**Inspection quadcopter with a pan and tilt camera**

**Who needs it**
- Inspection firms and utilities that look at roofs, masts and power lines from the air. One or two people bring it by car and fly it many times a day.
- They want daylight and thermal pictures, and a class 2 laser spot to mark a finding.
- 100 a year. A premium product: reliability counts before price, but 100 sets must carry any tooling.

**Flight**
- About 17 minutes of hover with the camera fitted.
- Take-off mass with camera at most 6.5 kg; full thrust at least 1.5 times the weight.
- Rated payload under the belly: 1.5 kg, camera included.
- At most 1.1 m wide and 0.6 m high, ready to fly.

**Camera**
- Pans without end; tilts from 25° above level to straight down, at 100°/s or more.
- Steady picture while the craft moves, with little of the view blocked.
- At least 120 mm of free height under it on the ground.
- Comes off as one unit with no more than a hex key.

**Ground handling**
- Survives being set down with its whole weight on one point of its landing gear, and 50 N sideways on one such point.
- Comes apart without tools, apart from the camera, into pieces that each fit a case 600 by 500 mm inside.
- It must be impossible to put it together so that it cannot fly.
- Battery changed without tools.

**Safety and surroundings**
- The pilot can stop the motors even if the flight computer hangs.
- Pulling the battery plug makes everything dead.
- Outdoor use up to 40 °C, in dust and drizzle.

**Open**
- Layout, materials, processes and suppliers.

The designer's answer:

**Seventeen minutes in the air**

I estimate the take-off mass at 5.7 kg, with 0.85 kg for the camera turret and 1.35 kg for the battery. Each rotor then carries 14.0 N. With a 381 mm (15 inch) propeller the ideal hover power, T^1.5/√(2ρA), is 99 W a rotor, or 396 W in all. At 47% overall efficiency the battery gives 840 W, and 17 minutes take 238 Wh. A 22.2 V, 10 Ah lithium polymer pack holds 222 Wh and would be empty after 16 minutes. I take semi-solid lithium cells, which put 13 Ah, or 289 Wh, into the same size and mass, at 214 Wh/kg. They give 10 C, or 130 A, against 120 A with all four motors at their peak.

For a given thrust, power falls as diameter grows. A 13 inch propeller needs 15% more. A 17 inch one saves 12%, but leaves 20 mm between tip and fuselage where 15 inch leaves 45 mm. I take 15 inch, with motors on a 560 mm square.

The motors are bought outrunners, 380 rpm/V, driving directly. If the propeller reaches 65% of the ideal, hover at about 5,300 rpm takes 152 W at the shaft, or 0.27 N m, against 0.45 N m continuous. Full thrust, 24.5 N at 7,000 rpm, takes about 0.48 N m: above continuous and below the 0.75 N m peak, so it is for climbs and gusts.

**Keeping the legs out of the picture**

The camera pans all the way round, so any leg crosses its view. Front legs at the fuselage's corners would stand about 125 mm from the pan axis, and each 15 mm tube would hide 6.9°. Under the motors, the front legs pass 456 mm away at camera height and hide 1.9°. I put them there, leaning 20° outward.

The price is leverage. A foot touches the ground 559 mm from the craft's centre, so landing on one foot (56 N) loads the arms harder than thrust does. 50 N sideways bends the leg, a 15 x 1 mm tube of 7075, with 23.4 N m where it leaves its socket: 162 MPa. At the pin holes just inside the socket the net section sees at most 230 MPa, about half of what 7075 yields at. One M6 screw holds the socket to its plate, and two dowels take the twist.

**A joint that carries a leg as well as a rotor**

Folding arms would keep a half-metre leg attached to the fuselage, so the pack would stay bulky. I make the arms plug in. Each comes off with its leg as a piece 405 by 520 mm, and the propeller blades fold.

At the joint, 190.5 mm out, the one-foot landing gives 56 N x 0.3685 m = 20.6 N m; full thrust gives only 5 N m. A flange 32.6 mm across takes it, pulled up by a hand-turned M34 x 1 collar that sees about 1.3 kN. The sideways foot twists the arm with 23.4 N m. Two 3 mm hardened dowels at 11.3 mm radius take about 1 kN each, 147 MPa in shear.

The dowels also prevent wrong assembly. They stand 160° apart at stations whose rotors turn anticlockwise and 130° apart at the others, so an arm fits only a station of its own hand. They stand out 10 mm, and the collar's thread reaches 8.5 mm past the joint, so the collar cannot bite until the arm is on its dowels. A three-pole connector in the spigot carries the motor phases.

The arm is a bought octagonal carbon tube, 20 x 28 x 1 mm. At the sleeve's mouth the landing puts about 33 MPa in it. The sideways foot puts 35 MPa there in bending and 25 MPa in shear.

**Two plates and four blocks**

A single plate would take the arm moments in bending. Two 2 mm plates, 31 mm apart, take them as push and pull: 23.2 N m over 33 mm is 700 N. The upper plate is weakest beside its long slots, where 18 x 2 mm is left: 20 MPa. Milled root blocks join the plates, with four M3 screws and two dowels into each. Four posts in the middle stiffen the stack.

Carbon laminate would be lighter. A leg tube weighs 59 g in aluminium and about 34 g in carbon. I choose 7075 for plates and legs because it can be laser cut or sawn, then reamed and pinned directly. That decision costs under 0.4 kg, which the denser battery makes good.

**A camera on one cheek**

A fork would hold the ball on both sides, but needs a second bearing in line and a ball assembled between its cheeks. I use one cheek, and the closed, tested ball plugs into it from the side. The tilt drive rides inside the ball.

Gears would add backlash, so both axes are direct drives of 0.1 N m with ball bearings 24 mm apart. Pan turns about 0.53 kg; taken at 50 mm radius, 0.1 N m reaches 120°/s in about 0.03 s. At full thrust, 1.75 g, the ball puts about 11 N on the tail bearing. A slip ring lets pan turn endlessly.

The turret hangs from a plate above the tray, on four damping balls. Its weight squeezes them, and if one tears, the plate cannot fall through the 48 mm hole. With 1.5 kg hung 140 mm below them, full thrust puts 0.6 kg on each ball. 0.3 g sideways adds 0.5 kg if it acts straight ahead, and 0.7 kg along a diagonal. That makes 1.3 kg, 0.1 kg too much for balls rated 1.2 kg, so I take balls rated 1.5 kg. A key, a sprung plunger and one M4 lock screw hold the turret.

**The battery goes in sideways**

The battery lies across the belly, 32 mm behind the centre; the turret hangs 60 mm ahead. Their moments, 43 and 51 kg mm, nearly cancel. Loading from above would mean lifting the cover and opening the frame, so the pack slides through a side door into a bent aluminium cage with 3 mm of room to swell. Its plug is reached through the same doorway.

Heavy leads run from there to a power board in the middle and out to four 40 A controllers, each in line with its arm. The control receiver's own switched output, through an arming button in the belly, gates the throttle lines without the processor.

**Making a hundred**

Sheet parts are laser cut, and fittings are turned and milled. Cover and tub are vacuum formed from 1.6 mm ABS, one simple tool each. Drum, yoke and ball are sintered nylon, because an injection tool for each would serve only 100 pieces a year. Blades (400 of each hand) and feet (400) are moulded, since their shapes must repeat.

The lower plate is fitted out first, then the root blocks and upper plate. Tray and tub follow from below, then arms, cover, turret and propellers. Battery and door come last. An arm, a propeller or the turret can be changed without opening the frame.

**What holds and what does not**

The changes asked for under wrong assembly are still to be made in the model that follows, and it cannot be released without them.

- Hover, 17 minutes: met by calculation; it takes 238 Wh of 289 Wh, or 82%. I estimate the aluminium build at 5.7 kg, still to be weighed. Power grows with mass^1.5, so at 5.9 kg the same 17 minutes would take 87%.
- Mass, 6.5 kg: met on that estimate.
- Thrust, 1.5 times weight: met with the camera, 98 N against 56 N is 1.75, or 1.61 in air at 40 °C. With the full payload, about 1.57 falls to 1.45 there. To hold 1.5 the motors must reach about 7,130 rpm; whether they can on a low battery is to be worked out.
- Payload, 1.5 kg: met; in a hard diagonal manoeuvre one damping ball carries 1.3 kg, against a rating of 1.5 kg.
- Size, 1.1 by 0.6 m: met, 0.94 m wide over the propeller circles and about 0.52 m high.
- Pictures and laser: met; a daylight zoom camera, a thermal camera and a class 2 laser sit in the ball.
- Pan, tilt and speed: met; endless, 30° up to 110° down, 120°/s, against 25°, 90° and 100°/s.
- Steady picture: to be tested, on the damping balls rated 1.5 kg, which are stiffer than those rated 1.2 kg. There is no roll axis, so roll must be taken out of the image electronically.
- Blocked view: met at and below the horizon, where a front leg hides 1.9° and its foot 2.8°. Above it this stays open: the propellers begin about 27° up, so at 25° of upward tilt they cross the upper half of the picture. The buyer must say if that will do; if not, legs and turret must be longer, and the height limit must rise with them: the 75 mm left under 0.6 m would lift the propellers only to about 32°.
- Free height, 120 mm: met, 136 mm.
- Camera removal: met, one hex screw.
- Landing loads: met by calculation for leg tube and dowels, and for the centre plates when the craft is set down upright on one foot. The centre plates under the sideways load, the leg plate, the screws and milled fittings, the glued joints and the hand-tightened collar are to be tested. The arm tube isn't shown until its maker states its shear strength.
- Case, 600 by 500 mm, arms and battery without tools: met; an arm takes 405 by 520 mm, the fuselage with its turret about 390 by 310 mm.
- Wrong assembly: met for the arms, missed for the propellers and electrics. In the workshop a propeller of the wrong hand still fits a motor, and a blade fits its hub upside down, so both must be checked after a repair. From motor mount to blade root, the fastenings must differ between the two directions of turning, and take a blade only one way up; this costs a second kind of mount, motor and hub. Two swapped phase leads would still turn a motor backwards: they need one keyed plug at motor and controller, and until then a changed motor must first be run without blades. The square flight board also fits turned, and throttle leads can be crossed; its holes and their plugs must differ.
- Motor stop and isolation: to be tested; the circuit is laid out for both.
- Heat, dust and drizzle: to be tested. The ball is sealed; the fuselage is only covered. A stalled camera axis rests between tries to keep its driver cool.
- Reliability: not shown; wear of collars, plugs and blade bushes over many flights a day is to be tested.
- Cost: not costed; the tools for blades, feet and shells must be priced and spread over 100 sets.

design.py (build123d, millimetres) builds the pieces and their assembly, and ends with product, the parts list, where each made piece names the folder of its shop programs. Its other words: bodies: what moves as one, the first standing still; joins: how the copies of a body hold; joints: a tree, each at 0 in the pose drawn; after: joints that move first; holds_by: the pair that keeps a setting, or hand, or load; cables: drawn only; order: each copy with the way it comes from, and how far; show: about six seconds of the product at work; comes_out: pulls right out; yearly: how many are made in a year; spec: the ratings, loads, sizes and flows of such a product; drives: what moves each axis; tools: tool points with their payload; balances: it walks, flies, swims or balances. Part 1 of 4:

FILE: design.py
"""Inspection quadcopter: four plug-in arms with a leg under each motor, and a pan and tilt ball camera under the belly."""

import functools
import math

from build123d import *


# ---------------------------------------------------------------- layout (nose toward -y)
MOTOR_SPACING = 560
MOTOR_R = MOTOR_SPACING / math.sqrt(2)
ARM_Z = 468
ARM_ANGLES = (225, 315, 45, 135)  # front left, front right, rear right, rear left
PROP_ANGLES = (143, 45, 132, 44)
HANDS = (1, -1, 1, -1)  # 1 turns anticlockwise; diagonal rotors turn alike
TURRET_Y = -60
PAN_ANGLE = -10
TILT_RANGE = (-30, 110)  # positive looks down

CLEAR = {2: 2.4, 2.5: 2.9, 3: 3.4, 4: 4.5, 6: 6.6}  # clearance holes
PITCH = {2: 0.4, 2.5: 0.45, 3: 0.5, 4: 0.7, 6: 1}
INSERT_L = 4  # heat-set inserts sit in a hole of d + 1
GLUE, TUBE_GLUE, LEG_GLUE = 0.05, 0.15, 0.1  # bond lines, a side: on machined faces, on the extruded arm, on the drawn leg
PRINT_PLAY = 0.3  # a side, round what sits in a sintered seat
PIN_PRESS, RING_PRESS = 0.02, 0.012  # reamed holes for dowels and bored seats for bearings are so much under size
LEAD_IN = 0.4
DOWEL_D, DOWEL_L, DOWEL_PLAY = 3, 6, 0.05  # short dowels: pressed into one piece, a sliding fit in the other
LUG_W, LUG_DEPTH, LUG_OUT = 3, 2, 0.5  # the notch that clocks a connector; its end is centred so far outside the seat
PLATE = 2
THIN = 1.5
BOARD = 1.6

# ---------------------------------------------------------------- shells
SHELL = 1.6
SHELL_DRAFT = 1
PLAN = [(127.5, 99), (98, 128.5), (66, 135)]  # corners of one quarter; the rear half mirrors the front
PLAN_R = 12
SEAM_Z = 447
TUB_Z, TUB_H, TUB_R = 365, 85, 5
TUB_INSET = SHELL + 0.5
TIER_BASE, TIER_FLANK, STEP_FLANK = 31, 30, 55
# The cover's top is tiers laid on each other; a row is y, half width, crown height and edge height above the seam.
DECK = [(-145, 134, 46.5, 45.5), (-70, 134, 49, 46), (0, 134, 51, 46), (70, 134, 54, 49), (145, 134, 59, 55)]
WIDE_STEP = [(-50, 62, 52, 51), (0, 60, 53.5, 52.5), (70, 59, 56.5, 56), (150, 59, 62.5, 62)]
NARROW_STEP = [(-40, 19, 54, 53.5), (0, 19, 55.5, 55), (70, 19, 58.5, 58), (155, 19, 64.5, 64)]
CHEEK = [(-138, 84, 44, 39), (-120, 94, 56, 44), (-95, 100, 66, 45), (-60, 98, 65, 45), (-20, 88, 56, 43), (8, 78, 47, 39)]
SHOULDER = [(-148, 48, 48, 42), (-135, 52, 54.5, 47.5), (-115, 60, 66, 57.5), (-85, 66, 74.5, 63.5), (-55, 66, 71, 61), (-25, 61, 60, 53.5), (-2, 54, 49, 45)]
DOME = [(-151, 35, 50, 46), (-135, 39, 58, 53.5), (-115, 44, 69, 63.5), (-85, 49, 77.5, 68.5), (-55, 49, 74.5, 66), (-25, 43, 63.5, 57), (2, 33, 50, 47)]
FIN = [(5, 5, 45, 43.5), (50, 5, 54, 51.5), (90, 5.5, 63, 60), (112, 5.5, 66.5, 63.5), (140, 5.5, 60, 57)]
FIN_ROOT = [(0, 4, 46, 45.5), (50, 6, 52.5, 52), (90, 8.5, 56, 55.5), (140, 9, 61, 60.5)]
FIN_X = 104
NOTCH_W, NOTCH_H, NOTCH_R = 25, 37.5, 5  # the cover drops over the arm roots
COVER_SCREW_Z, COVER_WASHER = ARM_Z, (8, 3.2, 0.5)  # two screws in each side
BATTERY, BATTERY_Y = (177, 66, 58), 32  # six cells, 13 Ah
DOORWAY, DOOR_Z = (88, 64), 40  # the battery's way in, in the tub's right side and in line with the cage
DOOR, DOOR_R, DOOR_VENTS = (100, 70), 4, (7, 8, 30, 3)  # vents: number, pitch, length, width
LATCH_X, LATCH_HOLE, LATCH_FLATS, LATCH_CAM, LATCH_TURN = 36, 8.2, 7.2, (13, 6, 1.5), 90  # a quarter-turn latch in the door hooks behind the tub's wall; cam: reach, width, thickness
DOOR_STRIP_X, DOOR_STRIP = 45.6, (3, 56, 1.2)  # foam under the door's free edge, squeezed by a third, keeps the latch tight
HINGE_X, HINGE_L, HINGE_KNUCKLE, HINGE_SCREW_X, HINGE_SCREW_PITCH, DOOR_OPEN = -53, 30, 4, (-62, -39.5), 20, 152  # screws in the tub and in the door
RIVET_NUT_HOLE, RIVET_NUT_HEAD, RIVET_NUT_RIM, RIVET_NUT_L = 5, 8, 0.8, 6.9  # blind rivet nuts M3 as set; the door sits on their heads

# ---------------------------------------------------------------- centre frame
FRAME_GAP = 31
FLOOR_Z = ARM_Z - FRAME_GAP / 2
LOWER_Z = FLOOR_Z - PLATE
UPPER_Z = ARM_Z + FRAME_GAP / 2
SHELF_Z = UPPER_Z + PLATE
PLATE_INSET, PLATE_RIM, WINDOW_R = 3, 8, 4
BEAM_W, SPOKE_W = 46, 12
LOWER_PAD, UPPER_PAD = 112, 76
COOLING_SLOT, UPPER_SLOT = (90, 70, 18), (93, 74, 28)  # middle, length, width along each beam
COVER_POST_D = 10
COVER_POSTS = [(x, y) for x in (-120.1, 120.1) for y in (-45, 45)]
POST_D, POST_TAP = 6, 9
TRAY_POSTS = [(s * x, y) for s in (-1, 1) for x, y in ((71, -96), (50, -10), (71, 96))]
TUB_STANDOFF_L = 8
TUB_STANDOFFS = [(x, y) for x in (-58, 58) for y in (-96, 96)]
TRAY_TOP = TUB_Z + SHELL + TUB_STANDOFF_L
TRAY_Z = TRAY_TOP - THIN
POST_L = LOWER_Z - TRAY_TOP
TRAY_PLAN = [(78, -103), (78, -89), (44, -72), (44, -24), (80, -12), (80, 103)]
TRAY_WINDOWS = [(-24, 32, 40, 62), (24, 32, 40, 62), (-62, 32, 22, 46), (62, 32, 22, 46), (-31, 85, 38, 20), (31, 85, 38, 20)]
SWITCH_AT, SWITCH_HOLE, FINGER_HOLE = (0, 90), 7.2, 16
STRAP_W, STRAP_T = 20, 1.2
CAGE_L, CAGE_PLAY, CAGE_T, CAGE_R, CAGE_SKIRT = 152, 3, 1, 1.5, 5  # the pack slides into a bent cage, with room to swell by 5%
CAGE_W, CAGE_H = BATTERY[1] + CAGE_PLAY, BATTERY[2] + CAGE_PLAY
CAGE_FOOT_X, CAGE_FOOT, CAGE_SCREW_Y = 66, (14, 11), 41
CAGE_STOP_W, CAGE_STOP_Z = 44, 17
FLARE_X, FLARE_L, FLARE_W, FLARE_ANGLE = 77, 8, 48, 35  # the roof's lip, turned up at the mouth
GUIDE_X, GUIDE_W, GUIDE_H, GUIDE_DROP, GUIDE_WALL = (80.3, 90, 121.5), (68, 90), 17, 2.6, 1.6  # a chute from the sill to the cage: throat, top of its ramp, mouth
GUIDE_TONGUE = (9, 2.5)
TAB_W, TAB_T, TAB_STUCK, TAB_LOOP = 20, 0.6, 34, (28, 12)  # the ribbon that the pack is drawn by
CAGE_WINDOW_PITCH, CAGE_WINDOW_L, CAGE_SIDE_WINDOW, CAGE_TOP_WINDOW = 48, 40, (32, 38), (19, 14)  # middle and width
PAD = (30, 20, 4)  # foam, squeezed by a quarter: it presses 35 N, and the pack is drawn with 30
DAMPERS = [(x, y) for x in (-33, 33) for y in (-32, 32)]
DAMPER_GAP, DAMPER_NECK, DAMPER_D = 12, 9, 18
DAMPER_PLATE_Z = TRAY_TOP + DAMPER_GAP
BELLY_HOLE = 48

# ---------------------------------------------------------------- electrics
BAY_TURN = 90  # boards, radios and battery socket are laid out in a frame that is turned so far; its -y faces the door
PDB_SIZE, PDB_CORNER, PDB_HOLES, PDB_LIFT = 80, 12, 45, 5
PDB_BATTERY_PADS = [(-8, -33), (8, -33)]  # plus, minus
PDB_ESC_PAD_R, ESC_LEAD_Y, PDB_LEAD_HOLES = 42, 5, (5.4, 3)  # for leads of 10 and 2.5 mm2
PDB_PLUGS = {"avionics": (36, 0, 90), "video": (-36, 8, 270), "turret": (-34, -8, 270)}  # x, y and the turn of the mouth from -y
FLIGHT_SIZE, FLIGHT_HOLES, SOFT_MOUNT_H = 56, PDB_HOLES, 5
STACK_POST_L = FRAME_GAP - PDB_LIFT - BOARD  # posts on the power board tie the middles of the two plates together, and take the studs of the soft mounts
FLIGHT_PLUGS = {"rear motors": (22.5, -12.5, 90), "power": (24.5, 0, 90), "telemetry": (24.5, 11, 90), "front motors": (-22.5, 9, 270), "turret": (-24.5, -7, 270),
                "satellite": (8, -24.5, 0), "receiver": (-8, 24.5, 180), "arming": (8, 24.5, 180)}
DRIVE_BOARD, DRIVE_BOARD_HOLES = (50, 40), (43, 33)
DRIVE_PLUGS = {"bus in": (21, -6.5, 90), "motor": (21, 6.5, 90), "encoder": (-21, 6.5, 270), "bus out": (-21, -6.5, 270)}  # upright plugs
CAMERA_PLUGS = {"day camera": DRIVE_PLUGS["bus out"], "thermal camera": (8, 16.6, 180), "laser": (14.2, -16.4, 0)}  # on the tilt board, which has no bus out
ESC, ESC_R, ESC_EAR = (55, 28, 13), 82, 18
RADIO_R, RADIO_L, RADIO_EAR = 88, 44, 26
RADIO_ANGLES = [BAY_TURN + a for a in (0, 90, 180)]  # telemetry, control receiver, video
ANTENNA_AT, ANTENNA_D, ANTENNA_L, ANTENNA_STUD = (112, 24), 8, 50, 6.35  # beside each radio, hanging in the tub; SMA bulkhead 1/4-36
GNSS_Y, GNSS_D, GNSS_H, GNSS_EAR, GNSS_LIFT = -80, 44, 13, 26, 10
MAIN_PLUG, MAIN_PLUG_Y, MAIN_PLUG_EAR = (26, 13), -104, 18  # the battery's connector
EAR_T = 2

# ---------------------------------------------------------------- arm (radii from the centre)
TUBE = (20, 28, 5)  # width, height and corner bevel of the octagon
TUBE_WALL, TUBE_CORNER = 1, 3.2
FITTING_WALL = 1.5
BLOCK_IN, BLOCK_NOSE, BLOCK_OUT = 134, 154, 165
BLOCK_W, BLOCK_EAR, BLOCK_BORE = 35, 5, 15
BLOCK_BOLTS, BLOCK_DOWELS = ([(r, y) for r in radii for y in (-14.2, 14.2)] for radii in ((138.5, 149.5), (144,)))  # into each plate
BLOCK_DOWEL_PROUD = 1.8
BARB_ROOM = (17, 1)  # in the stub's end, for the barb of the block's cable bush
SOCKET_DEPTH = 22  # of the bonded octagons in block and mount
COLLAR_IN, COLLAR_L, COLLAR_D, COLLAR_LIP, COLLAR_BORE = 186, 13, 37, 2, 30.2
COLLAR_THREAD, COLLAR_PITCH = 34, 1  # M34 x 1
FLANGE_D, FLANGE_T = 32.6, 2.5
JOINT_R = COLLAR_IN + COLLAR_LIP + FLANGE_T
STUB_L = JOINT_R - BLOCK_OUT + SOCKET_DEPTH
SPIGOT_D, SPIGOT_L, SPIGOT_BORE, SPIGOT_PLAY = 17, 20, 13, 0.06
SEAL_AT, SEAL_W, SEAL_ROOT = 15, 1.4, 15.4  # groove for O-ring 15 x 1
# Two dowels take the twist of a landing. They stand out further than the collar's thread reaches, so the collar bites only on an arm that is on its dowels.
KEY_R, KEY_D, KEY_L, KEY_SUNK, KEY_PLAY, KEY_MOUTH_D = 11.3, 3, 18, 8, 0.15, 4
KEY_ANGLES = {1: (10, 170), -1: (205, 335)}  # by the rotor's hand: an arm fits only the stations that turn its way, and only upright
KEY_DEPTH = KEY_L - KEY_SUNK + 0.5
PELLET_D, PELLET_L, PELLET_GRIP, PELLET_AT = 3, 3, 0.1, 4.5  # a nylon pellet in the thread locks the collar
PELLET_R = COLLAR_THREAD / 2 - 0.1
SLEEVE_THREAD_L, SLEEVE_L, SLEEVE_DEPTH = 13.5, 37.5, 25
PHASE_PLUG_L, PHASE_GAP, PHASE_WAY_D = 12, 0.2, 10.5  # each half of the connector stops on a shoulder
PHASE_TAIL, PHASE_TAIL_R, PHASE_TAIL_L = (14, 10), 3.2, 3  # the socket's tail is clocked by the wire way of the stub
MOUNT_MOUTH, MOUNT_SLEEVE_END = -58, -32  # from the motor's axis
MOUNT_TOP, MOUNT_BOTTOM = 6, -3
MOUNT_PLAN = [(-49, 11.5), (-42, 14.5), (-28, 15), (-8, 22), (28, 22), (33, 16), (33, 8), (29, 0)]
MOUNT_POCKET, MOUNT_DECK, MOUNT_CORNER = (36, 34), 3, 4.5
MOUNT_BOLTS = [(26.5, -14.5), (26.5, 14.5)]
MOUNT_SCREWS = [(-23.5, -10), (-23.5, 10)]
SHAFT_HOLE = 10  # under the motor's circlip
TUBE_IN = JOINT_R + SLEEVE_L - SLEEVE_DEPTH
TUBE_L = MOTOR_R + MOUNT_MOUTH + SOCKET_DEPTH - TUBE_IN

# ---------------------------------------------------------------- leg (lengths down its axis from the leg plate)
LEG_LEAN, LEG_X = 20, 2.5
LEG_D, LEG_WALL, LEG_L, LEG_PLATE_T = 15, 1, 476, 3
LEG_SOCKET_D, LEG_SOCKET_L, LEG_SEAT = 18, 21.5, 6.5
LEG_SCREW, LEG_DOWEL_Y, LEG_DOWEL_SUNK = 6, 6.3, 3.2  # one M6 takes the bending of a landing, two dowels its twist
LEG_PIN_D, LEG_PIN_AT = 3, 16.5
FOOT_D, FOOT_L, FOOT_SOLE, FOOT_R, FOOT_GRIP = 25, 28, 7, 8, 0.3
FOOT_GROOVES, FOOT_GROOVE_W = (7.5, 14.5, 21.5), 1.8

# ---------------------------------------------------------------- rotor
MOTOR_D, MOTOR_H, MOTOR_SHAFT = 42, 32, 4
BAND_Z, BAND_H, BAND_T = 10.5, 15, 1.2
STATOR_D, STATOR_TUBE = 35, 13
MOTOR_PCD, PROP_SCREWS = 25, 12  # four M3 on a 25 mm circle; 4 mm pilot and two M3 at 12 mm
HUB_T, HUB_D, HUB_ARM, BLADE_BOLT_R, BLADE_EYE, BLADE_ROOT_T, WASHER_T = 5, 21, 12, 14, 16, 4.5, 0.5
# A blade swings on a steel bush that sits in a seat of hub and hub plate, in double shear; its bolt is tightened on the bush, not on the blade.
BUSH_D, BUSH_BORE, BUSH_SUNK, BUSH_SEAT_D, BLADE_BORE, BLADE_PLAY = 6, 3.2, 0.8, 6.03, 6.2, 0.2
BUSH_L = BLADE_ROOT_T + 2 * WASHER_T + BLADE_PLAY + 2 * BUSH_SUNK
HUB_BORE, HUB_PLATE_WAIST = MOTOR_SHAFT + 0.05, 6
BLADE_Z = MOTOR_H + HUB_T + WASHER_T + BLADE_ROOT_T / 2
PROP_D = 381  # 15 x 5.3 inch
# radius, chord, pitch angle, thickness, lead and height of the leading edge, thickness of the edges
BLADE = [(16, 14, 0, 4.3, 7, 0, 3.4), (23, 17, 4, 4.3, 8, 0.4, 3.2), (32, 24, 12, 4.2, 9.5, 0.8, 1.8), (46, 34, 16, 3.4, 13, 1, 0.8), (64, 35, 15, 3, 14, 1, 0.8), (92, 30, 12, 2.6, 12.5, 0.9, 0.8),
         (122, 24, 10, 2.2, 10, 0.8, 0.8), (152, 19, 8, 1.9, 7.5, 0.8, 0.8), (176, 16, 7, 1.6, 5, 0.7, 0.8), (PROP_D / 2, 15, 6, 1.5, 2, 0.5, 0.8)]
WINGLET_T, WINGLET_H = 1.4, 6
FOLD_RANGE = (-94, 122.5)  # a blade folds back until it meets the hub, and forward until it meets a hub screw

# ---------------------------------------------------------------- payload coupling and drum
DRUM_Z, DRUM_D, DRUM_H, DRUM_WALL = 272, 154, 51.5, 1.6
LID_TOP = DRUM_Z + DRUM_H + THIN
LID_SCREW_R, THIRDS = 67, (0, 120, 240)
NECK_D, NECK_FLANGE, NECK_STEP_D, NECK_STEP = 45, 3.5, 41, 5.5
NECK_SPIGOT_D, NECK_SPIGOT_L, NECK_PILOT_D, NECK_BORE, NECK_SCREW_R = 30, 14, 25, 20, 17.8
COUPLING_Z = LID_TOP + NECK_STEP
COUPLING_L = DAMPER_PLATE_Z - COUPLING_Z
COUPLING_BODY, COUPLING_WAIST_D, COUPLING_RING, COUPLING_RING_D = 12, 37, (16, 18.5), 42
COUPLING_STEM_D, COUPLING_SCREW_R = 32, 13
# A key clocks the turret 7 mm before its contacts meet, a sprung plunger catches it, and the lock screw draws its spigot against the bore.
LOCK_Z, LOCK_ANGLE, LOCK_SEAT_R, LOCK_SEAT_D = 7, 180, 22.1, 8
LOCK_WASHER = (7, 4.3, 0.8)  # ribbed on both faces, it keeps the screw tight
PLUNGER_ANGLE, PLUNGER_THREAD, PLUNGER_THREAD_L, PLUNGER_D, PLUNGER_TIP_R = 90, 6, 6.7, 3, 12.5
NECK_KEY_Z, NECK_KEY_D, NECK_KEY_L, KEYWAY_W, KEYWAY_FLARE, KEYWAY_FLOOR_R = 3.2, 3, 10, 3.2, (2.5, 1.2), 12.2
SPIGOT_CONE = (2, 3.5)  # pushes the plunger back
PAYLOAD_PLUG_L, PAYLOAD_GAP, PAYLOAD_WAY_D, PAYLOAD_WEB = 12, 0.3, 16, 2  # each half of the connector stops on a shoulder
GASKET_R, GASKET_W, GASKET_T, GASKET_SEAT = 72.1, 3, 3, 2  # foam under the lid, squeezed by a third
DRAIN_D, DRAIN_R = 3, 71  # one between each two ribs
VENT_AT, VENT_HOLE, VENT_D, VENT_H = (-42, 0), 6, 12, 5
PAN_FACE = -4  # the drive's seat hangs under the drum, inside the yoke's disc
RIB_T, BOSS_D, PILLAR_R, PILLAR_H = 2, 8, 37, 22
PAN_BOARD_X, PAN_BOARD_Z = -49, 7
ENCODER_BOX, ENCODER_BOX_R, ENCODER_BOX_EAR, ENCODER_BOX_ANGLE = (30, 28, 12), 53, 19, 60  # video encoder
SLIP_PLATE_T = 3
SLIP_D, SLIP_L, SLIP_FLANGE_D, SLIP_SCREW_R = 12.5, 16, 24, 9.3  # twelve-way capsule
SLIP_ROTOR_D, SLIP_ROTOR_L, DOG, DOG_SLOT = 7, 8.5, (12.4, 1.4, 1.4), (3, 2)  # its rotor is turned by a dog that lies loose in a slot of the shaft, 0.8 free each way

# ---------------------------------------------------------------- direct drive of pan and tilt (z from its mounting face toward the output)
DRIVE_D, DRIVE_FLANGE_D, DRIVE_FLANGE_T, DRIVE_SCREW_R, CAP_T = 44, 58, 2.5, 26, 2
TORQUE_D, TORQUE_STACK, TORQUE_L, TORQUE_GAP_D, TORQUE_GAP, TORQUE_RIM = 40, 8, 15.2, 25.5, 0.4, 1.5
STACK_Z, DRIVE_FLOOR, DRIVE_END = -10.1, -14.7, -17.7
OUTER_BEARING, OUTER_BEARING_Z = (17, 26, 5), 3.5  # 6803
INNER_BEARING, INNER_BEARING_Z = (15, 24, 5), -20.7  # 6802
BEARING_BOSS, BEARING_LIP, RING_SHOULDER = 2.2, 1.2, 1.2
OUTPUT_Z, OUTPUT_T, OUTPUT_D, OUTPUT_SCREW_R = 12.5, 3.5, 30, 11.5
SHAFT_BORE, CABLE_SLOT, CABLE_SLOT_DEPTH = 9, 4, 2.5
PRELOAD_ROOM = 0.3  # the shaft's shoulder stands back from the tail bearing, so that the nut sets the preload
YOKE_WIRE, TILT_PLUG_D, TILT_PLUG_L, TILT_PLUG_Z = 0.75, 10, 8, 4  # a sealed connector in the tilt shaft parts the ball from the yoke
NUT_L, NUT_D, NUT_PITCH, MAGNET_D, MAGNET_L = 3.5, 20, 0.75, 23, 3  # M15 x 0.75
ROTOR_Z, ROTOR_L = STACK_Z - 2, TORQUE_STACK + 4
LEAD_HOLE, LEAD_HOLE_R, READER_R, READER_SPREAD = 4, 16.6, 17.4, 16

# ---------------------------------------------------------------- yoke and ball (from the ball's centre)
BALL_Z, BALL_D, BALL_WALL = 192, 112, 2.2
BALL_FLAT, BALL_SIDE_T, TILT_FACE, RUNNING_GAP = 36, 3.5, 38, 0.6
BALL_SPLIT, BULKHEAD_T, HATCH_X, HATCH_D, HATCH_SCREW_Z = 30, 4.5, -5, 73, 42
HATCH_LUG_H = 7  # behind each insert of the cap, so that its hole stays blind and the ball sealed
HATCH_SEAL, HATCH_GROOVE_D, HATCH_GROOVE_W, HATCH_GROOVE_AT = (70, 1.5), 70.7, 2, 2.3  # an O-ring on the cap's milled spigot seals in the milled bore, so it puts no load on the screws
HATCH_PLAY, HATCH_WALL, HATCH_LEAD_IN, HATCH_LEAD_ANGLE = 0.1, 2.5, 0.9, 30
PRY_NOTCH = (2.5, 1.5, 10)
WINDOW_ANGLE = 22
DAY_WINDOW_D, DAY_WINDOW_T, DAY_WINDOW_AT, DAY_RECESS_D = 28, 2, 45.5, 40
THERMAL_BEZEL, THERMAL_CORNER, THERMAL_AT, THERMAL_WINDOW_D = 32, 8, 50, 11
LASER_AT, LASER_D, LASER_L, LASER_FRONT = (-37, 8), 9, 16, -41
CAMERA_W, DAY_Z, THERMAL_Z = 24, 17, -19
DAY_SCREWS, THERMAL_SCREWS = (-10, 12), (-13, -4)
DAY_PEGS, THERMAL_PEGS = [(-14, 8), (13, -8)], [(-18, -7), (-3, 7)]
PEG_D, PEG_HOLE, PEG_SLOT_L = 2, 2.03, 2.8  # a camera is placed by its first peg in a reamed hole, and aimed by its second in a slot that points at that hole
BRACKET_Y, BRACKET_L, BRACKET_H, BRACKET_FLANGE, BRACKET_R = -26, 53, 59, 13, 1.5
BRACKET_SCREWS = [(-20.5, -25), (-20.5, 25)]
TILT_BOARD_Y, TILT_STANDOFF_L = 2, 6
DISC_D, DISC_Z, DISC_TOP, DISC_CUP_D = 73, 57, 79, 68
CHEEK_TOP, CHEEK_TOP_R, BRIDGE_X, BRIDGE_Z = 60.5, 44.5, 31, 44
STOP_R, STOP_ANGLE, STOP_SPARE, STOP_D, STOP_SUNK = 34.5, 230, 4, 3, 5
PAN_OUTPUT = DRUM_Z + PAN_FACE - OUTPUT_Z - BALL_Z
TILT_OUTPUT = TILT_FACE + OUTPUT_Z

BASE = (Align.CENTER, Align.CENTER, Align.MIN)
HANG = (Align.CENTER, Align.CENTER, Align.MAX)
FLIP = Rot(180, 0, 0)
OUTWARD = Rot(0, 90, 0)  # a turned piece's z along the arm; its -x is then up
REARWARD = Rot(-90, 0, 0)  # z along +y


# ================================================================ sketches that several pieces share
def polar(r, angle):
    return r * math.cos(math.radians(angle)), r * math.sin(math.radians(angle))


def turned_by(point, angle):
    (cos, sin), (x, y) = polar(1, angle), point
    return x * cos - y * sin, x * sin + y * cos


def ring_of(r, angles):
    return [polar(r, a) for a in angles]


def corners(x, y=None):
    return [(i * x / 2, j * (y or x) / 2) for i in (-1, 1) for j in (-1, 1)]


def section(points, plane=Plane.XZ):
    """A closed outline; in XZ it is the half section, radius and height, of a turned piece."""
    with BuildSketch(plane) as outline:
        with BuildLine():
            Polyline(*points, close=True)
        make_face()
    return outline.sketch


def octagon(grow, plane, corner=TUBE_CORNER):
    """The arm's section, larger by grow all round; its height lies along the plane's x."""
    w, h, bevel = TUBE
    with BuildSketch(plane) as outline:
        Rectangle(h + 2 * grow, w + 2 * grow)
        chamfer(outline.vertices(), bevel + grow * (2 - math.sqrt(2)))
        if corner:
            fillet(outline.vertices(), corner)
    return outline.sketch


def lug(seat_d, play=0, plane=Plane.XY):
    """The key of a round connector, or its notch, on the -x side of the seat."""
    with BuildSketch(plane) as outline:
        SlotCenterPoint((1 - seat_d / 2, 0), (-seat_d / 2 - LUG_OUT, 0), LUG_W - 2 * play)
        Circle(seat_d / 2 - 1, mode=Mode.SUBTRACT)
    return outline.sketch


def across_arm(x):
    return Plane((x, 0, 0), x_dir=(0, 0, 1), z_dir=(1, 0, 0))


def plan(inset, z=0):
    """The twelve-sided outline of the fuselage."""
    half = PLAN + [(-x, y) for x, y in PLAN[::-1]]
    with BuildSketch(Plane.XY.offset(z)) as outline:
        Polygon(*half, *[(-x, -y) for x, y in half], align=None)
        if inset:
            offset(amount=-inset, kind=Kind.INTERSECTION)
        fillet(outline.vertices(), max(PLAN_R - inset, 3))
    return outline.sketch


def star(points, hub_d, tip_d):
    """A hub with a tapered arm out to each point."""
    with BuildSketch() as outline:
        Circle(hub_d / 2)
        for x, y in points:
            reach = math.hypot(x, y)
            with Locations(Rot(0, 0, math.degrees(math.atan2(y, x)))):
                Polygon((0, -0.36 * hub_d), (reach, -tip_d / 2), (reach, tip_d / 2), (0, 0.36 * hub_d), align=None)
            with Locations((x, y)):
                Circle(tip_d / 2)
    return outline.sketch


# ================================================================ shells
def tier(rows, wall, x=0, lean=TIER_FLANK):
    """One arched band of the cover's top, lofted from nose to tail; with wall, the room under it."""
    flank = math.tan(math.radians(lean))
    with BuildPart() as band:
        for k, (y, half, crown, edge) in enumerate(rows):
            before, after = rows[max(k - 1, 0)], rows[min(k + 1, len(rows) - 1)]
            drop = wall * math.hypot(1, (after[2] - before[2]) / (after[0] - before[0]))
            half, crown, edge = half - wall * math.tan(math.radians(90 - lean) / 2), crown - drop, edge - drop
            foot = half + (edge - TIER_BASE) * flank
            with BuildSketch(Plane.XZ.offset(-y)):
                with BuildLine():
                    ThreePointArc((x - half, edge), (x, crown), (x + half, edge))
                    Polyline((x + half, edge), (x + foot, TIER_BASE), (x - foot, TIER_BASE), (x - half, edge))
                make_face()
        loft()
    return band.part


@functools.cache
def canopy(wall):
    lean, tall = math.tan(math.radians(SHELL_DRAFT)), 90
    with BuildPart() as body:
        extrude(plan(-3, -5), amount=TIER_BASE + 8)
        for rows in (DECK, CHEEK, SHOULDER, DOME):
            add(tier(rows, wall))
        for rows in (WIDE_STEP, NARROW_STEP):
            add(tier(rows, wall, lean=STEP_FLANK))
        for x in (-FIN_X, FIN_X):
            add(tier(FIN, wall, x))
            add(tier(FIN_ROOT, wall, x, STEP_FLANK))
        loft([plan(wall), plan(wall + tall * lean, tall)], ruled=True, mode=Mode.INTERSECT)
    return body.part


@functools.cache
def hull(wall):
    lean = math.tan(math.radians(SHELL_DRAFT))
    with BuildPart() as body:
        loft([plan(TUB_INSET + wall + (TUB_H - wall) * lean, wall), plan(TUB_INSET + wall, TUB_H)], ruled=True)
        fillet(body.edges().group_by(Axis.Z)[0], TUB_R - wall)
    return body.part


def make_cover():
    with BuildPart() as cover:
        add(canopy(0))
        add(canopy(SHELL), mode=Mode.SUBTRACT)
        for angle in ARM_ANGLES:
            with BuildSketch(Plane(origin=(0, 0, 0), x_dir=(0, 0, 1), z_dir=(*polar(1, angle), 0)).offset(BLOCK_NOSE)):
                RectangleRounded(2 * NOTCH_H, NOTCH_W, NOTCH_R)
            extrude(amount=BLOCK_OUT - BLOCK_NOSE, mode=Mode.SUBTRACT)
        with Locations(*[(x, y, COVER_SCREW_Z - SEAM_Z) for x, y in COVER_POSTS]):
            Cylinder(CLEAR[3] / 2, 2 * COVER_POST_D, rotation=(0, 90, 0), mode=Mode.SUBTRACT)
    return cover.part


TUB_HOLES = [(p, CLEAR[3]) for p in TUB_STANDOFFS] + [((0, TURRET_Y), BELLY_HOLE), (SWITCH_AT, FINGER_HOLE)]
DOOR_X = PLAN[0][0] - TUB_INSET - (TUB_H - DOOR_Z) * math.tan(math.radians(SHELL_DRAFT))
DOOR_PLANE = Plane((DOOR_X, BATTERY_Y, DOOR_Z), x_dir=(0, 1, 0), z_dir=(1, 0, -math.tan(math.radians(SHELL_DRAFT))))
HINGE_POINTS, LEAF_POINTS = ([(x, y) for y in (-HINGE_SCREW_PITCH / 2, HINGE_SCREW_PITCH / 2)] for x in HINGE_SCREW_X)


def make_tub():
    with BuildPart() as tub:
        add(hull(0))
        add(hull(SHELL), mode=Mode.SUBTRACT)
        for point, d in TUB_HOLES:
            with Locations(point):
                Cylinder(d / 2, 4 * SHELL, mode=Mode.SUBTRACT)
        with BuildSketch(DOOR_PLANE):
            RectangleRounded(*DOORWAY, DOOR_R + 1)
            with Locations(*HINGE_POINTS):
                Circle(RIVET_NUT_HOLE / 2)
        extrude(amount=2 * SHELL, both=True, mode=Mode.SUBTRACT)
    return tub.part


def latch_hole(d, flats):
    with BuildSketch() as outline:
        Circle(d / 2)
        Rectangle(flats, d + 1, mode=Mode.INTERSECT)
    return outline.sketch


def make_battery_door():
    count, pitch, length, width = DOOR_VENTS
    with BuildPart() as door:
        with BuildSketch():
            RectangleRounded(*DOOR, DOOR_R)
            with Locations(*LEAF_POINTS):
                Circle(CLEAR[3] / 2, mode=Mode.SUBTRACT)
            with Locations((LATCH_X, 0)):
                add(latch_hole(LATCH_HOLE, LATCH_FLATS), mode=Mode.SUBTRACT)
            with GridLocations(pitch, 0, count, 1):
                SlotOverall(length, width, rotation=90, mode=Mode.SUBTRACT)
        extrude(amount=PLATE)
    return door.part


BOLT_POINTS, DOWEL_POINTS = ([turned_by(p, a) for a in ARM_ANGLES for p in points] for points in (BLOCK_BOLTS, BLOCK_DOWELS))
ESC_POINTS = [turned_by((ESC_R, y), a) for a in ARM_ANGLES for y in (-ESC_EAR, ESC_EAR)]
RADIO_POINTS = [polar(RADIO_R + x, a) for a in RADIO_ANGLES for x in (-RADIO_EAR, RADIO_EAR)]
MAIN_PLUG_POINTS = [turned_by((x, MAIN_PLUG_Y), BAY_TURN) for x in (-MAIN_PLUG_EAR, MAIN_PLUG_EAR)]
ANTENNA_POINTS = [turned_by(ANTENNA_AT, a) for a in RADIO_ANGLES]
GNSS_POINTS = [(0, GNSS_Y + y) for y in (-GNSS_EAR, GNSS_EAR)]


def centre_plate(pad, spokes, slot, holes, islands=()):
    """Two crossed beams in a rim, with a pad in the middle and spokes for what the plate carries."""
    span = 2 * BLOCK_OUT
    with BuildSketch() as windows:
        add(plan(PLATE_INSET + PLATE_RIM))
        Rectangle(pad, pad, mode=Mode.SUBTRACT)
        for angle in ARM_ANGLES[:2]:
            Rectangle(span, BEAM_W, rotation=angle, mode=Mode.SUBTRACT)
        for angle in spokes:
            with Locations(polar(span / 4, angle)):
                Rectangle(span / 2, SPOKE_W, rotation=angle, mode=Mode.SUBTRACT)
        with Locations(*COVER_POSTS):
            Rectangle(COVER_POST_D + 8, COVER_POST_D + 2, mode=Mode.SUBTRACT)
        for angle, start, width in islands:  # tongues that reach in from the rim
            with Locations(turned_by(start, angle)):
                Rectangle(span / 4, width, angle, align=(Align.MIN, Align.CENTER), mode=Mode.SUBTRACT)
        fillet(windows.vertices(), 1.5)
    with BuildSketch() as outline:
        add(plan(PLATE_INSET))
        add(windows.sketch, mode=Mode.SUBTRACT)
        with PolarLocations(slot[0], 4, ARM_ANGLES[2]):
            RectangleRounded(*slot[1:], WINDOW_R, mode=Mode.SUBTRACT)
        with Locations(*BOLT_POINTS, *COVER_POSTS, *holes):
            Circle(CLEAR[3] / 2, mode=Mode.SUBTRACT)
        with Locations(*DOWEL_POINTS):
            Circle((DOWEL_D + DOWEL_PLAY) / 2, mode=Mode.SUBTRACT)
        RectangleRounded(pad / 2.4, 30, WINDOW_R, mode=Mode.SUBTRACT)
    return outline.sketch


def make_lower_plate():
    holes = TRAY_POSTS + ESC_POINTS + RADIO_POINTS + MAIN_PLUG_POINTS + corners(PDB_HOLES)
    door = BAY_TURN - 90
    islands = [(door, (-MAIN_PLUG_Y - MAIN_PLUG[1], 0), 2 * MAIN_PLUG_EAR + 10)] + [(a, (ANTENNA_AT[0] - ANTENNA_D, ANTENNA_AT[1]), 14) for a in RADIO_ANGLES]
    with BuildPart() as plate:
        extrude(centre_plate(LOWER_PAD, (*RADIO_ANGLES, door), COOLING_SLOT, holes, islands), amount=PLATE)
        with BuildSketch():
            with Locations(turned_by((0, MAIN_PLUG_Y), BAY_TURN)):
                RectangleRounded(MAIN_PLUG[0] + 0.6, MAIN_PLUG[1] + 0.6, 1.5, BAY_TURN)
            with Locations(*ANTENNA_POINTS):
                Circle((ANTENNA_STUD + 0.25) / 2)
        extrude(amount=PLATE, mode=Mode.SUBTRACT)
    return plate.part


def make_upper_plate():
    with BuildPart() as plate:
        extrude(centre_plate(UPPER_PAD, (270,), UPPER_SLOT, corners(FLIGHT_HOLES) + GNSS_POINTS), amount=PLATE)
    return plate.part


CLINCH_HOLE = {2.5: 4.2, 3: 4.2}
CAGE_POINTS = corners(2 * CAGE_FOOT_X, 2 * CAGE_SCREW_Y)


def make_tray():
    with BuildPart() as tray:
        with BuildSketch() as outline:
            Polygon(*TRAY_PLAN, *[(-x, y) for x, y in TRAY_PLAN[::-1]], align=None)
            fillet(outline.vertices(), 6)
            for x, y, w, h in TRAY_WINDOWS:
                with Locations((x, y)):
                    RectangleRounded(w, h, WINDOW_R, mode=Mode.SUBTRACT)
            with Locations((0, BATTERY_Y)):
                with Locations(*CAGE_POINTS):
                    Circle(CLEAR[3] / 2, mode=Mode.SUBTRACT)
            with Locations((0, TURRET_Y)):
                Circle(BELLY_HOLE / 2, mode=Mode.SUBTRACT)
                with Locations(*DAMPERS):
                    Circle(DAMPER_NECK / 2, mode=Mode.SUBTRACT)
            for points, d in ((TRAY_POSTS, CLEAR[3]), (TUB_STANDOFFS, CLINCH_HOLE[3]), ([SWITCH_AT], SWITCH_HOLE)):
                with Locations(*points):
                    Circle(d / 2, mode=Mode.SUBTRACT)
        extrude(amount=THIN)
    return tray.part


def bent_strip(points, plane):
    """The section of the cage's sheet along a line of bends; points lie in the middle of the sheet."""
    with BuildSketch(plane) as strip:
        with BuildLine():
            FilletPolyline(*points, radius=CAGE_R + CAGE_T / 2)
        trace(line_width=CAGE_T)
    return strip.sketch


def make_battery_cage():
    """Origin on the tray, under the middle of the pack."""
    wall, top, stop = (CAGE_W + CAGE_T) / 2, CAGE_H + CAGE_T / 2, -(BATTERY[0] + CAGE_T) / 2
    half = [(CAGE_W / 2 + CAGE_T + CAGE_FOOT[1], CAGE_T / 2), (wall, CAGE_T / 2), (wall, top)]
    with BuildPart() as cage:
        extrude(bent_strip(half + [(-y, z) for y, z in half[::-1]], Plane.YZ), amount=CAGE_L / 2, both=True)
        with BuildSketch(Plane.XZ):
            Rectangle(CAGE_L, 2 * CAGE_SKIRT)
            with GridLocations(2 * CAGE_FOOT_X, 0, 2, 1):
                Rectangle(CAGE_FOOT[0], 2 * CAGE_SKIRT, mode=Mode.SUBTRACT)
            with Locations((0, CAGE_SIDE_WINDOW[0])):
                with GridLocations(CAGE_WINDOW_PITCH, 0, 3, 1):
                    RectangleRounded(CAGE_WINDOW_L, CAGE_SIDE_WINDOW[1], WINDOW_R)
        extrude(amount=CAGE_W, both=True, mode=Mode.SUBTRACT)
        with BuildSketch():
            with GridLocations(CAGE_WINDOW_PITCH, 2 * CAGE_TOP_WINDOW[0], 3, 2):
                RectangleRounded(CAGE_WINDOW_L, CAGE_TOP_WINDOW[1], WINDOW_R)
            with Locations(*CAGE_POINTS):
                Circle(CLEAR[3] / 2)
        extrude(amount=CAGE_H + CAGE_T, mode=Mode.SUBTRACT)
        extrude(bent_strip([(-CAGE_L / 2, top), (stop, top), (stop, CAGE_STOP_Z)], Plane.XZ), amount=CAGE_STOP_W / 2, both=True)  # the pack's end stop
        lead = (CAGE_R + CAGE_T / 2) * math.tan(math.radians(FLARE_ANGLE / 2))
        out, up = polar(lead + FLARE_L, FLARE_ANGLE)
        extrude(bent_strip([(CAGE_L / 2, top), (FLARE_X + lead, top), (FLARE_X + lead + out, top + up)], Plane.XZ), amount=FLARE_W / 2, both=True)
    return cage.part


def make_battery_guide():
    """Origin as the cage's. Its ramp starts under the sill, and its walls close in from the doorway's width to a little less than the cage's."""
    (throat, crest, mouth), (narrow, wide), (tongue_w, tongue_t) = GUIDE_X, GUIDE_W, GUIDE_TONGUE
    bottom = -GUIDE_DROP - GUIDE_WALL

    def chute(wall):
        half = [(throat, narrow / 2 + wall), (crest, narrow / 2 + wall), (mouth, wide / 2 + wall)]
        return section(half + [(x, -y) for x, y in half[::-1]], Plane.XY.offset(bottom))

    ramp = [(throat, 0), (crest, 0), (mouth, -GUIDE_DROP)]
    with BuildPart() as floor:
        extrude(section(ramp + [(x, z - GUIDE_WALL) for x, z in ramp[::-1]]), amount=wide, both=True)
        extrude(chute(GUIDE_WALL), amount=GUIDE_H, dir=(0, 0, 1), mode=Mode.INTERSECT)
    with BuildPart() as guide:
        extrude(chute(GUIDE_WALL), amount=GUIDE_H - bottom, dir=(0, 0, 1))
        with BuildSketch(Plane.XY.offset(-THIN - tongue_t)):
            for side in (-1, 1):
                outer, inner = side * (CAGE_SCREW_Y + tongue_w / 2), side * (narrow / 2 - 1)
                add(section([(CAGE_FOOT_X - tongue_w / 2, inner), (mouth, inner), (mouth, outer), (CAGE_FOOT_X - tongue_w / 2, outer)], Plane.XY))
            with Locations(*CAGE_POINTS):
                Circle(CLEAR[3] / 2, mode=Mode.SUBTRACT)
        extrude(amount=tongue_t, dir=(0, 0, 1))
        extrude(chute(0), amount=GUIDE_H - bottom, dir=(0, 0, 1), mode=Mode.SUBTRACT)
        add(floor.part)
    return guide.part


COUPLING_POINTS = ring_of(COUPLING_SCREW_R, (0, 90, 180, 270))


def make_damper_plate():
    with BuildPart() as plate:
        with BuildSketch():
            add(star(DAMPERS, 44, DAMPER_D))
            for points, d in ((DAMPERS, DAMPER_NECK), (COUPLING_POINTS, CLEAR[3]), ([(0, 0)], 16)):
                with Locations(*points):
                    Circle(d / 2, mode=Mode.SUBTRACT)
        extrude(amount=THIN)
    return plate.part


def post_outside(d, length):
    return [(d / 2 - LEAD_IN, 0), (d / 2, LEAD_IN), (d / 2, length - LEAD_IN), (d / 2 - LEAD_IN, length)]


def post(d, length):
    with BuildPart() as body:
        revolve(section([(0, 0), *post_outside(d, length), (0, length)]), Axis.Z)
        with Locations(Pos(0, 0, 0), Pos(0, 0, length) * FLIP):
            Cylinder(3 / 2, POST_TAP, align=BASE, mode=Mode.SUBTRACT)
    return body.part


def make_tray_post():
    return post(POST_D, POST_L)


def make_stack_post():
    return post(POST_D, STACK_POST_L)


def make_cover_post():
    with BuildPart() as body:
        add(post(COVER_POST_D, FRAME_GAP))
        with Locations((0, 0, COVER_SCREW_Z - FLOOR_Z)):
            Cylinder(3 / 2, 2 * COVER_POST_D, rotation=(0, 90, 0), mode=Mode.SUBTRACT)
    return body.part


# ================================================================ arm
def block_body(plane):
    """The root block behind its nose: a flange above and below on each side for the screws and dowels of the plates."""
    with BuildSketch(plane) as outline:
        Rectangle(FRAME_GAP, BLOCK_W)
        with GridLocations(0, TUBE[0] + 2 * FITTING_WALL + 20, 1, 2):
            RectangleRounded(FRAME_GAP - 2 * BLOCK_EAR, 20, 5.2, mode=Mode.SUBTRACT)
    return outline.sketch


def make_root_block():
    """Origin on the arm's axis, in the nose's end face."""
    with BuildPart() as block:
        extrude(octagon(FITTING_WALL, across_arm(0)), amount=BLOCK_NOSE - BLOCK_OUT)
        extrude(block_body(across_arm(BLOCK_NOSE - BLOCK_OUT)), amount=BLOCK_IN - BLOCK_NOSE)
        extrude(octagon(GLUE, across_arm(0)), amount=-SOCKET_DEPTH, mode=Mode.SUBTRACT)
        chamfer(block.faces().sort_by(Axis.X)[-1].edges(), LEAD_IN)
        Cylinder(BLOCK_BORE / 2, 2 * (BLOCK_OUT - BLOCK_IN), rotation=(0, 90, 0), mode=Mode.SUBTRACT)
        for points, d in ((BLOCK_BOLTS, 3), (BLOCK_DOWELS, DOWEL_D - PIN_PRESS)):
            with Locations(*[(r - BLOCK_OUT, y) for r, y in points]):
                Cylinder(d / 2, FRAME_GAP, mode=Mode.SUBTRACT)
    return block.part


STUB_FLANGE = [(FLANGE_D / 2, -FLANGE_T), (FLANGE_D / 2, -LEAD_IN), (FLANGE_D / 2 - LEAD_IN, 0)]
STUB_SEAT = -SPIGOT_L - PHASE_GAP - PHASE_PLUG_L
STUB_INSIDE = [(SPIGOT_D / 2, STUB_SEAT), (SPIGOT_D / 2, -1.2), (SPIGOT_D / 2 + 0.5, 0)]
KEY_POINTS = {hand: ring_of(KEY_R, angles) for hand, angles in KEY_ANGLES.items()}


def root_stub(hand):
    with BuildPart() as stub:
        extrude(octagon(0, Plane.XY), amount=-STUB_L)
        chamfer(stub.faces().sort_by(Axis.Z)[0].edges(), LEAD_IN)
        revolve(section([(0, -FLANGE_T), *STUB_FLANGE, (0, 0)]), Axis.Z)
        revolve(section([(0, STUB_SEAT), *STUB_INSIDE, (0, 0)]), Axis.Z, mode=Mode.SUBTRACT)
        with BuildSketch():
            RectangleRounded(*PHASE_TAIL, PHASE_TAIL_R)
        extrude(amount=-STUB_L, mode=Mode.SUBTRACT)
        with Locations((0, 0, -STUB_L)):
            Cylinder(BARB_ROOM[0] / 2, BARB_ROOM[1], align=BASE, mode=Mode.SUBTRACT)
        with Locations(*KEY_POINTS[hand]):
            Cylinder((KEY_D - PIN_PRESS) / 2, KEY_SUNK, align=HANG, mode=Mode.SUBTRACT)
    return stub.part


def make_root_stub():
    return root_stub(1)


def make_root_stub_cw():
    return root_stub(-1)


COLLAR_OUTSIDE = [(COLLAR_D / 2 - 0.8, 0), (COLLAR_D / 2, 0.8), (COLLAR_D / 2, COLLAR_L - 0.8), (COLLAR_D / 2 - 0.8, COLLAR_L)]
COLLAR_INSIDE = [(COLLAR_BORE / 2, 0), (COLLAR_BORE / 2, COLLAR_LIP), (COLLAR_THREAD / 2, COLLAR_LIP), (COLLAR_THREAD / 2, COLLAR_L)]


def make_collar():
    with BuildPart() as collar:
        revolve(section(COLLAR_OUTSIDE + COLLAR_INSIDE[::-1]), Axis.Z)
    return collar.part


SPIGOT_R = (SPIGOT_D - SPIGOT_PLAY) / 2
SLEEVE_OUTSIDE = [(SPIGOT_R - 0.6, -SPIGOT_L), (SPIGOT_R, 1 - SPIGOT_L), (SPIGOT_R, 0), (COLLAR_THREAD / 2 - 0.7, 0), (COLLAR_THREAD / 2, 0.7), (COLLAR_THREAD / 2, SLEEVE_THREAD_L)]
PELLET_SEAT = Pos(0, PELLET_R - PELLET_L, PELLET_AT) * REARWARD


def arm_sleeve(hand):
    with BuildPart() as sleeve:
        revolve(section([(0, -SPIGOT_L), *SLEEVE_OUTSIDE, (0, SLEEVE_THREAD_L)]), Axis.Z)
        mouth = Plane.XY.offset(SLEEVE_L)
        extrude(octagon(FITTING_WALL, mouth), amount=SLEEVE_THREAD_L - SLEEVE_L)
        extrude(octagon(TUBE_GLUE, mouth), amount=-SLEEVE_DEPTH, mode=Mode.SUBTRACT)
        chamfer(sleeve.faces().sort_by(Axis.Z)[-1].edges(), LEAD_IN)
        Cylinder(PHASE_WAY_D / 2, 2 * SLEEVE_L, mode=Mode.SUBTRACT)
        with Locations((0, 0, -SPIGOT_L)):
            Cylinder(SPIGOT_BORE / 2, PHASE_PLUG_L, align=BASE, mode=Mode.SUBTRACT)
            Box(SPIGOT_D, LUG_W, LUG_DEPTH, align=(Align.MAX, Align.CENTER, Align.MIN), mode=Mode.SUBTRACT)
        with BuildSketch(Plane.XY.offset(-SEAL_AT)):
            Circle(SPIGOT_D / 2)
            Circle(SEAL_ROOT / 2, mode=Mode.SUBTRACT)
        extrude(amount=SEAL_W / 2, both=True, mode=Mode.SUBTRACT)
        with Locations(*KEY_POINTS[hand]):
            Cylinder((KEY_D + KEY_PLAY) / 2, KEY_DEPTH, align=BASE, mode=Mode.SUBTRACT)
            Cone(KEY_MOUTH_D / 2, KEY_D / 2, (KEY_MOUTH_D - KEY_D) / 2, align=BASE, mode=Mode.SUBTRACT)
        with Locations(PELLET_SEAT):
            Cylinder((PELLET_D - PELLET_GRIP) / 2, 2 * PELLET_L, align=BASE, mode=Mode.SUBTRACT)
    return sleeve.part


def make_arm_sleeve():
    return arm_sleeve(1)


def make_arm_sleeve_cw():
    return arm_sleeve(-1)


def make_arm_tube():
    with BuildPart() as tube:  # stock carbon fibre tube, bought cut to length
        extrude(octagon(0, Plane.XY), amount=TUBE_L)
        extrude(octagon(-TUBE_WALL, Plane.XY, TUBE_CORNER - TUBE_WALL), amount=TUBE_L, mode=Mode.SUBTRACT)
    return tube.part


def mount_plan():
    edge = [(MOUNT_MOUTH, MOUNT_PLAN[0][1])] + MOUNT_PLAN
    with BuildSketch() as outline:
        Polygon(*[(x, -y) for x, y in edge], *edge[-2::-1], align=None)
        fillet(outline.vertices().filter_by(lambda v: v.X > MOUNT_MOUTH + 1), MOUNT_CORNER)
    return outline.sketch


MOTOR_POINTS = ring_of(MOTOR_PCD / 2, ARM_ANGLES)

def make_motor_mount():
    """Origin where the motor's axis meets the arm's."""
    with BuildPart() as mount:
        mouth = across_arm(MOUNT_MOUTH)
        extrude(octagon(FITTING_WALL, mouth, 0), amount=MOUNT_SLEEVE_END - MOUNT_MOUTH)
        with BuildSketch(Plane.XY.offset(MOUNT_BOTTOM)):
            add(mount_plan())
        extrude(amount=MOUNT_TOP - MOUNT_BOTTOM)
        extrude(octagon(TUBE_GLUE, mouth), amount=SOCKET_DEPTH, mode=Mode.SUBTRACT)
        chamfer(mount.faces().sort_by(Axis.X)[0].inner_wires()[0].edges(), LEAD_IN)
        extrude(octagon(-TUBE_WALL, mouth), amount=MOUNT_SLEEVE_END - MOUNT_MOUTH + 1, mode=Mode.SUBTRACT)  # the phase wires rise out of this mouth
        with BuildSketch(Plane.XY.offset(MOUNT_BOTTOM)):
            RectangleRounded(*MOUNT_POCKET, MOUNT_CORNER)
        extrude(amount=MOUNT_TOP - MOUNT_DECK - MOUNT_BOTTOM, mode=Mode.SUBTRACT)
        with Locations(*MOTOR_POINTS, *MOUNT_BOLTS):
            Cylinder(CLEAR[3] / 2, FRAME_GAP, mode=Mode.SUBTRACT)
        Cylinder(SHAFT_HOLE / 2, FRAME_GAP, mode=Mode.SUBTRACT)
        with Locations(*MOUNT_SCREWS):
            Cylinder(3 / 2, FRAME_GAP, mode=Mode.SUBTRACT)
    return mount.part


LEG_DOWELS = [(LEG_X, -LEG_DOWEL_Y), (LEG_X, LEG_DOWEL_Y)]


def make_leg_plate():
    with BuildPart() as plate:
        with BuildSketch():
            add(mount_plan())
            with Locations((MOUNT_SLEEVE_END + 2, 0)):
                Rectangle(2 * BLOCK_W, 2 * BLOCK_W, align=(Align.MAX, Align.CENTER), mode=Mode.SUBTRACT)
            for points, d in ((MOUNT_BOLTS + MOUNT_SCREWS, CLEAR[3]), ([(LEG_X, 0)], CLEAR[LEG_SCREW]), (LEG_DOWELS, DOWEL_D + DOWEL_PLAY)):
                with Locations(*points):
                    Circle(d / 2, mode=Mode.SUBTRACT)
        extrude(amount=LEG_PLATE_T)
    return plate.part


LEG_BORE_R = LEG_D / 2 + LEG_GLUE
LEG_SOCKET_OUTSIDE = [(LEG_SOCKET_D / 2 - LEAD_IN, -LEG_SOCKET_L), (LEG_SOCKET_D / 2, LEAD_IN - LEG_SOCKET_L), (LEG_SOCKET_D / 2, 4)]
LEG_SOCKET_INSIDE = [(LEG_BORE_R + LEAD_IN, -LEG_SOCKET_L), (LEG_BORE_R, LEAD_IN - LEG_SOCKET_L), (LEG_BORE_R, -LEG_SEAT), (0, -LEG_SEAT)]


def make_leg_socket():
    """z runs up the leg; origin in the middle of the mitre."""
    with BuildPart() as socket:
        revolve(section([*LEG_SOCKET_OUTSIDE, (0, 4), *LEG_SOCKET_INSIDE[::-1]]), Axis.Z)
        with Locations(Rot(0, LEG_LEAN, 0)):
            Cylinder(LEG_SOCKET_D, LEG_SOCKET_D, align=BASE, mode=Mode.SUBTRACT)
            Cylinder(LEG_SCREW / 2, LEG_SEAT + 2, align=HANG, mode=Mode.SUBTRACT)
            with GridLocations(0, 2 * LEG_DOWEL_Y, 1, 2):
                Cylinder((DOWEL_D - PIN_PRESS) / 2, LEG_DOWEL_SUNK, align=HANG, mode=Mode.SUBTRACT)
        with Locations((0, 0, -LEG_PIN_AT)):
            Cylinder((LEG_PIN_D - PIN_PRESS) / 2, 2 * LEG_SOCKET_D, rotation=(90, 0, 0), mode=Mode.SUBTRACT)
    return socket.part


def make_leg_tube():
    with BuildPart() as tube:
        Cylinder(LEG_D / 2, LEG_L, align=HANG)
        Cylinder(LEG_D / 2 - LEG_WALL, LEG_L, align=HANG, mode=Mode.SUBTRACT)
        with Locations((0, 0, LEG_SEAT - LEG_PIN_AT)):
            Cylinder(CLEAR[LEG_PIN_D] / 2, 2 * LEG_D, rotation=(90, 0, 0), mode=Mode.SUBTRACT)
    return tube.part


@functools.cache
def foot_outside():
    with BuildPart() as body:
        Cylinder(FOOT_D / 2, FOOT_L, align=BASE)
        fillet(body.edges().sort_by(Axis.Z)[0], FOOT_R)
        fillet(body.edges().sort_by(Axis.Z)[-1], 1.5)
        with Locations(*[(0, 0, z) for z in FOOT_GROOVES]):
            Torus(FOOT_D / 2 - 0.1, FOOT_GROOVE_W / 2, mode=Mode.SUBTRACT)
    return body.part


def make_foot():
    with BuildPart() as foot:
        add(foot_outside())
        with Locations((0, 0, FOOT_SOLE)):
            Cylinder((LEG_D - FOOT_GRIP) / 2, FOOT_L, align=BASE, mode=Mode.SUBTRACT)
    return foot.part


# ================================================================ propeller
BLADE_BOLTS = [(-BLADE_BOLT_R, 0), (BLADE_BOLT_R, 0)]
HUB_SCREWS = [(0, -PROP_SCREWS / 2), (0, PROP_SCREWS / 2)]


def make_hub():
    with BuildPart() as hub:
        with BuildSketch() as outline:
            Circle(HUB_D / 2)
            SlotCenterToCenter(2 * BLADE_BOLT_R, HUB_ARM)
            fillet(outline.vertices().filter_by(lambda v: 5 < abs(v.X) < HUB_D / 2 and abs(v.Y) > 1), 3)
            for points, d in (([(0, 0)], HUB_BORE), (HUB_SCREWS, CLEAR[3]), (BLADE_BOLTS, 3)):
                with Locations(*points):
                    Circle(d / 2, mode=Mode.SUBTRACT)
        extrude(amount=HUB_T)
        with Locations(*[(x, y, HUB_T) for x, y in BLADE_BOLTS]):
            Cylinder(BUSH_SEAT_D / 2, BUSH_SUNK, align=HANG, mode=Mode.SUBTRACT)
    return hub.part


def make_hub_plate():
    with BuildPart() as plate:
        with BuildSketch() as outline:
            Rectangle(2 * BLADE_BOLT_R, HUB_PLATE_WAIST)
            with Locations(*BLADE_BOLTS):
                Circle(HUB_ARM / 2)
            fillet(outline.vertices().filter_by(lambda v: abs(v.Y) > 1), 4)
            with Locations(*BLADE_BOLTS):
                Circle(BUSH_BORE / 2, mode=Mode.SUBTRACT)
        extrude(amount=PLATE)
        with Locations(*BLADE_BOLTS):
            Cylinder(BUSH_SEAT_D / 2, BUSH_SUNK, align=BASE, mode=Mode.SUBTRACT)
    return plate.part


BUSH_OUTSIDE = [(BUSH_D / 2 - 0.15, 0), (BUSH_D / 2, 0.15), (BUSH_D / 2, BUSH_L - 0.15), (BUSH_D / 2 - 0.15, BUSH_L)]


def make_blade_bush():
    with BuildPart() as bush:
        revolve(section([(BUSH_BORE / 2, 0), *BUSH_OUTSIDE, (BUSH_BORE / 2, BUSH_L)]), Axis.Z)
    return bush.part


def blade_line(row, hand, side):
    """Points y, z from leading to trailing edge: side 1 the back, -1 the face, 0 the mean line. hand 1 turns anticlockwise."""
    _, chord, angle, thick, lead, height, land = row
    cos, sin = polar(1, angle)
    swell, camber = (thick - land) / 2, 0.035 * chord * min(angle / 10, 1)
    return [(hand * (lead - t * chord * cos), height - t * chord * sin + camber * arch + side * (land / 2 + swell * full))
            for t, full, arch in ((0, 0, 0), (0.12, 0.72, 0.5), (0.35, 1, 1), (0.68, 0.66, 0.8), (1, 0, 0))]


def winglet(hand):
    """The turned-down tip: a tapered fin under the last section."""
    (front, high), _, (back, low) = blade_line(BLADE[-1], hand, 0)[1:4]
    tip, span = PROP_D / 2 - 0.3, back - front
    with BuildPart() as fin:
        levels = ((0, front, span, (high + low) / 2), (0.2, front + 0.45 * span, 0.4 * span, low - WINGLET_H))
        loft([section([(tip - WINGLET_T + d, y), (tip - d, y), (tip - d, y + w), (tip - WINGLET_T + d, y + w)], Plane.XY.offset(z)) for d, y, w, z in levels], ruled=True)
    return fin.part


@functools.cache
def blade(hand):
    """Origin on the rotor's axis."""
    with BuildPart() as body:
        for row in BLADE:
            back, face = blade_line(row, hand, 1), blade_line(row, hand, -1)
            with BuildSketch(Plane.YZ.offset(row[0])):
                with BuildLine():
                    Spline(*back)
                    Spline(*face)
                    Line(back[0], face[0])
                    Line(back[-1], face[-1])
                make_face()
        loft()
        with Locations((BLADE_BOLT_R, 0)):
            Cylinder(BLADE_EYE / 2, BLADE_ROOT_T)
            Cylinder(BLADE_BORE / 2, BLADE_ROOT_T, mode=Mode.SUBTRACT)
        add(winglet(hand))
    return body.part


def make_blade_ccw():
    return blade(1)


def make_blade_cw():
    return blade(-1)


# ================================================================ payload coupling
COUPLING_OUTSIDE = [(NECK_D / 2 - 1, 0), (NECK_D / 2, 1), (NECK_D / 2, COUPLING_BODY), (COUPLING_WAIST_D / 2 + 2, COUPLING_BODY + 2), (COUPLING_WAIST_D / 2, COUPLING_BODY + 2),
                    (COUPLING_WAIST_D / 2, COUPLING_RING[0]), (COUPLING_RING_D / 2, COUPLING_RING[0]), (COUPLING_RING_D / 2, COUPLING_RING[1]),
                    (COUPLING_STEM_D / 2, COUPLING_RING[1]), (COUPLING_STEM_D / 2, COUPLING_L - LEAD_IN), (COUPLING_STEM_D / 2 - LEAD_IN, COUPLING_L)]
RECEPTACLE_Z = NECK_SPIGOT_L + PAYLOAD_GAP
COUPLING_INSIDE = [(NECK_SPIGOT_D / 2 + 0.8, 0), (NECK_SPIGOT_D / 2, 0.8), (NECK_SPIGOT_D / 2, RECEPTACLE_Z), (NECK_BORE / 2, RECEPTACLE_Z),
                   *[(d / 2, RECEPTACLE_Z + PAYLOAD_PLUG_L + z) for d, z in ((NECK_BORE, 0), (PAYLOAD_WAY_D, 0), (PAYLOAD_WAY_D, PAYLOAD_WEB), (NECK_BORE, PAYLOAD_WEB))], (NECK_BORE / 2, COUPLING_L)]
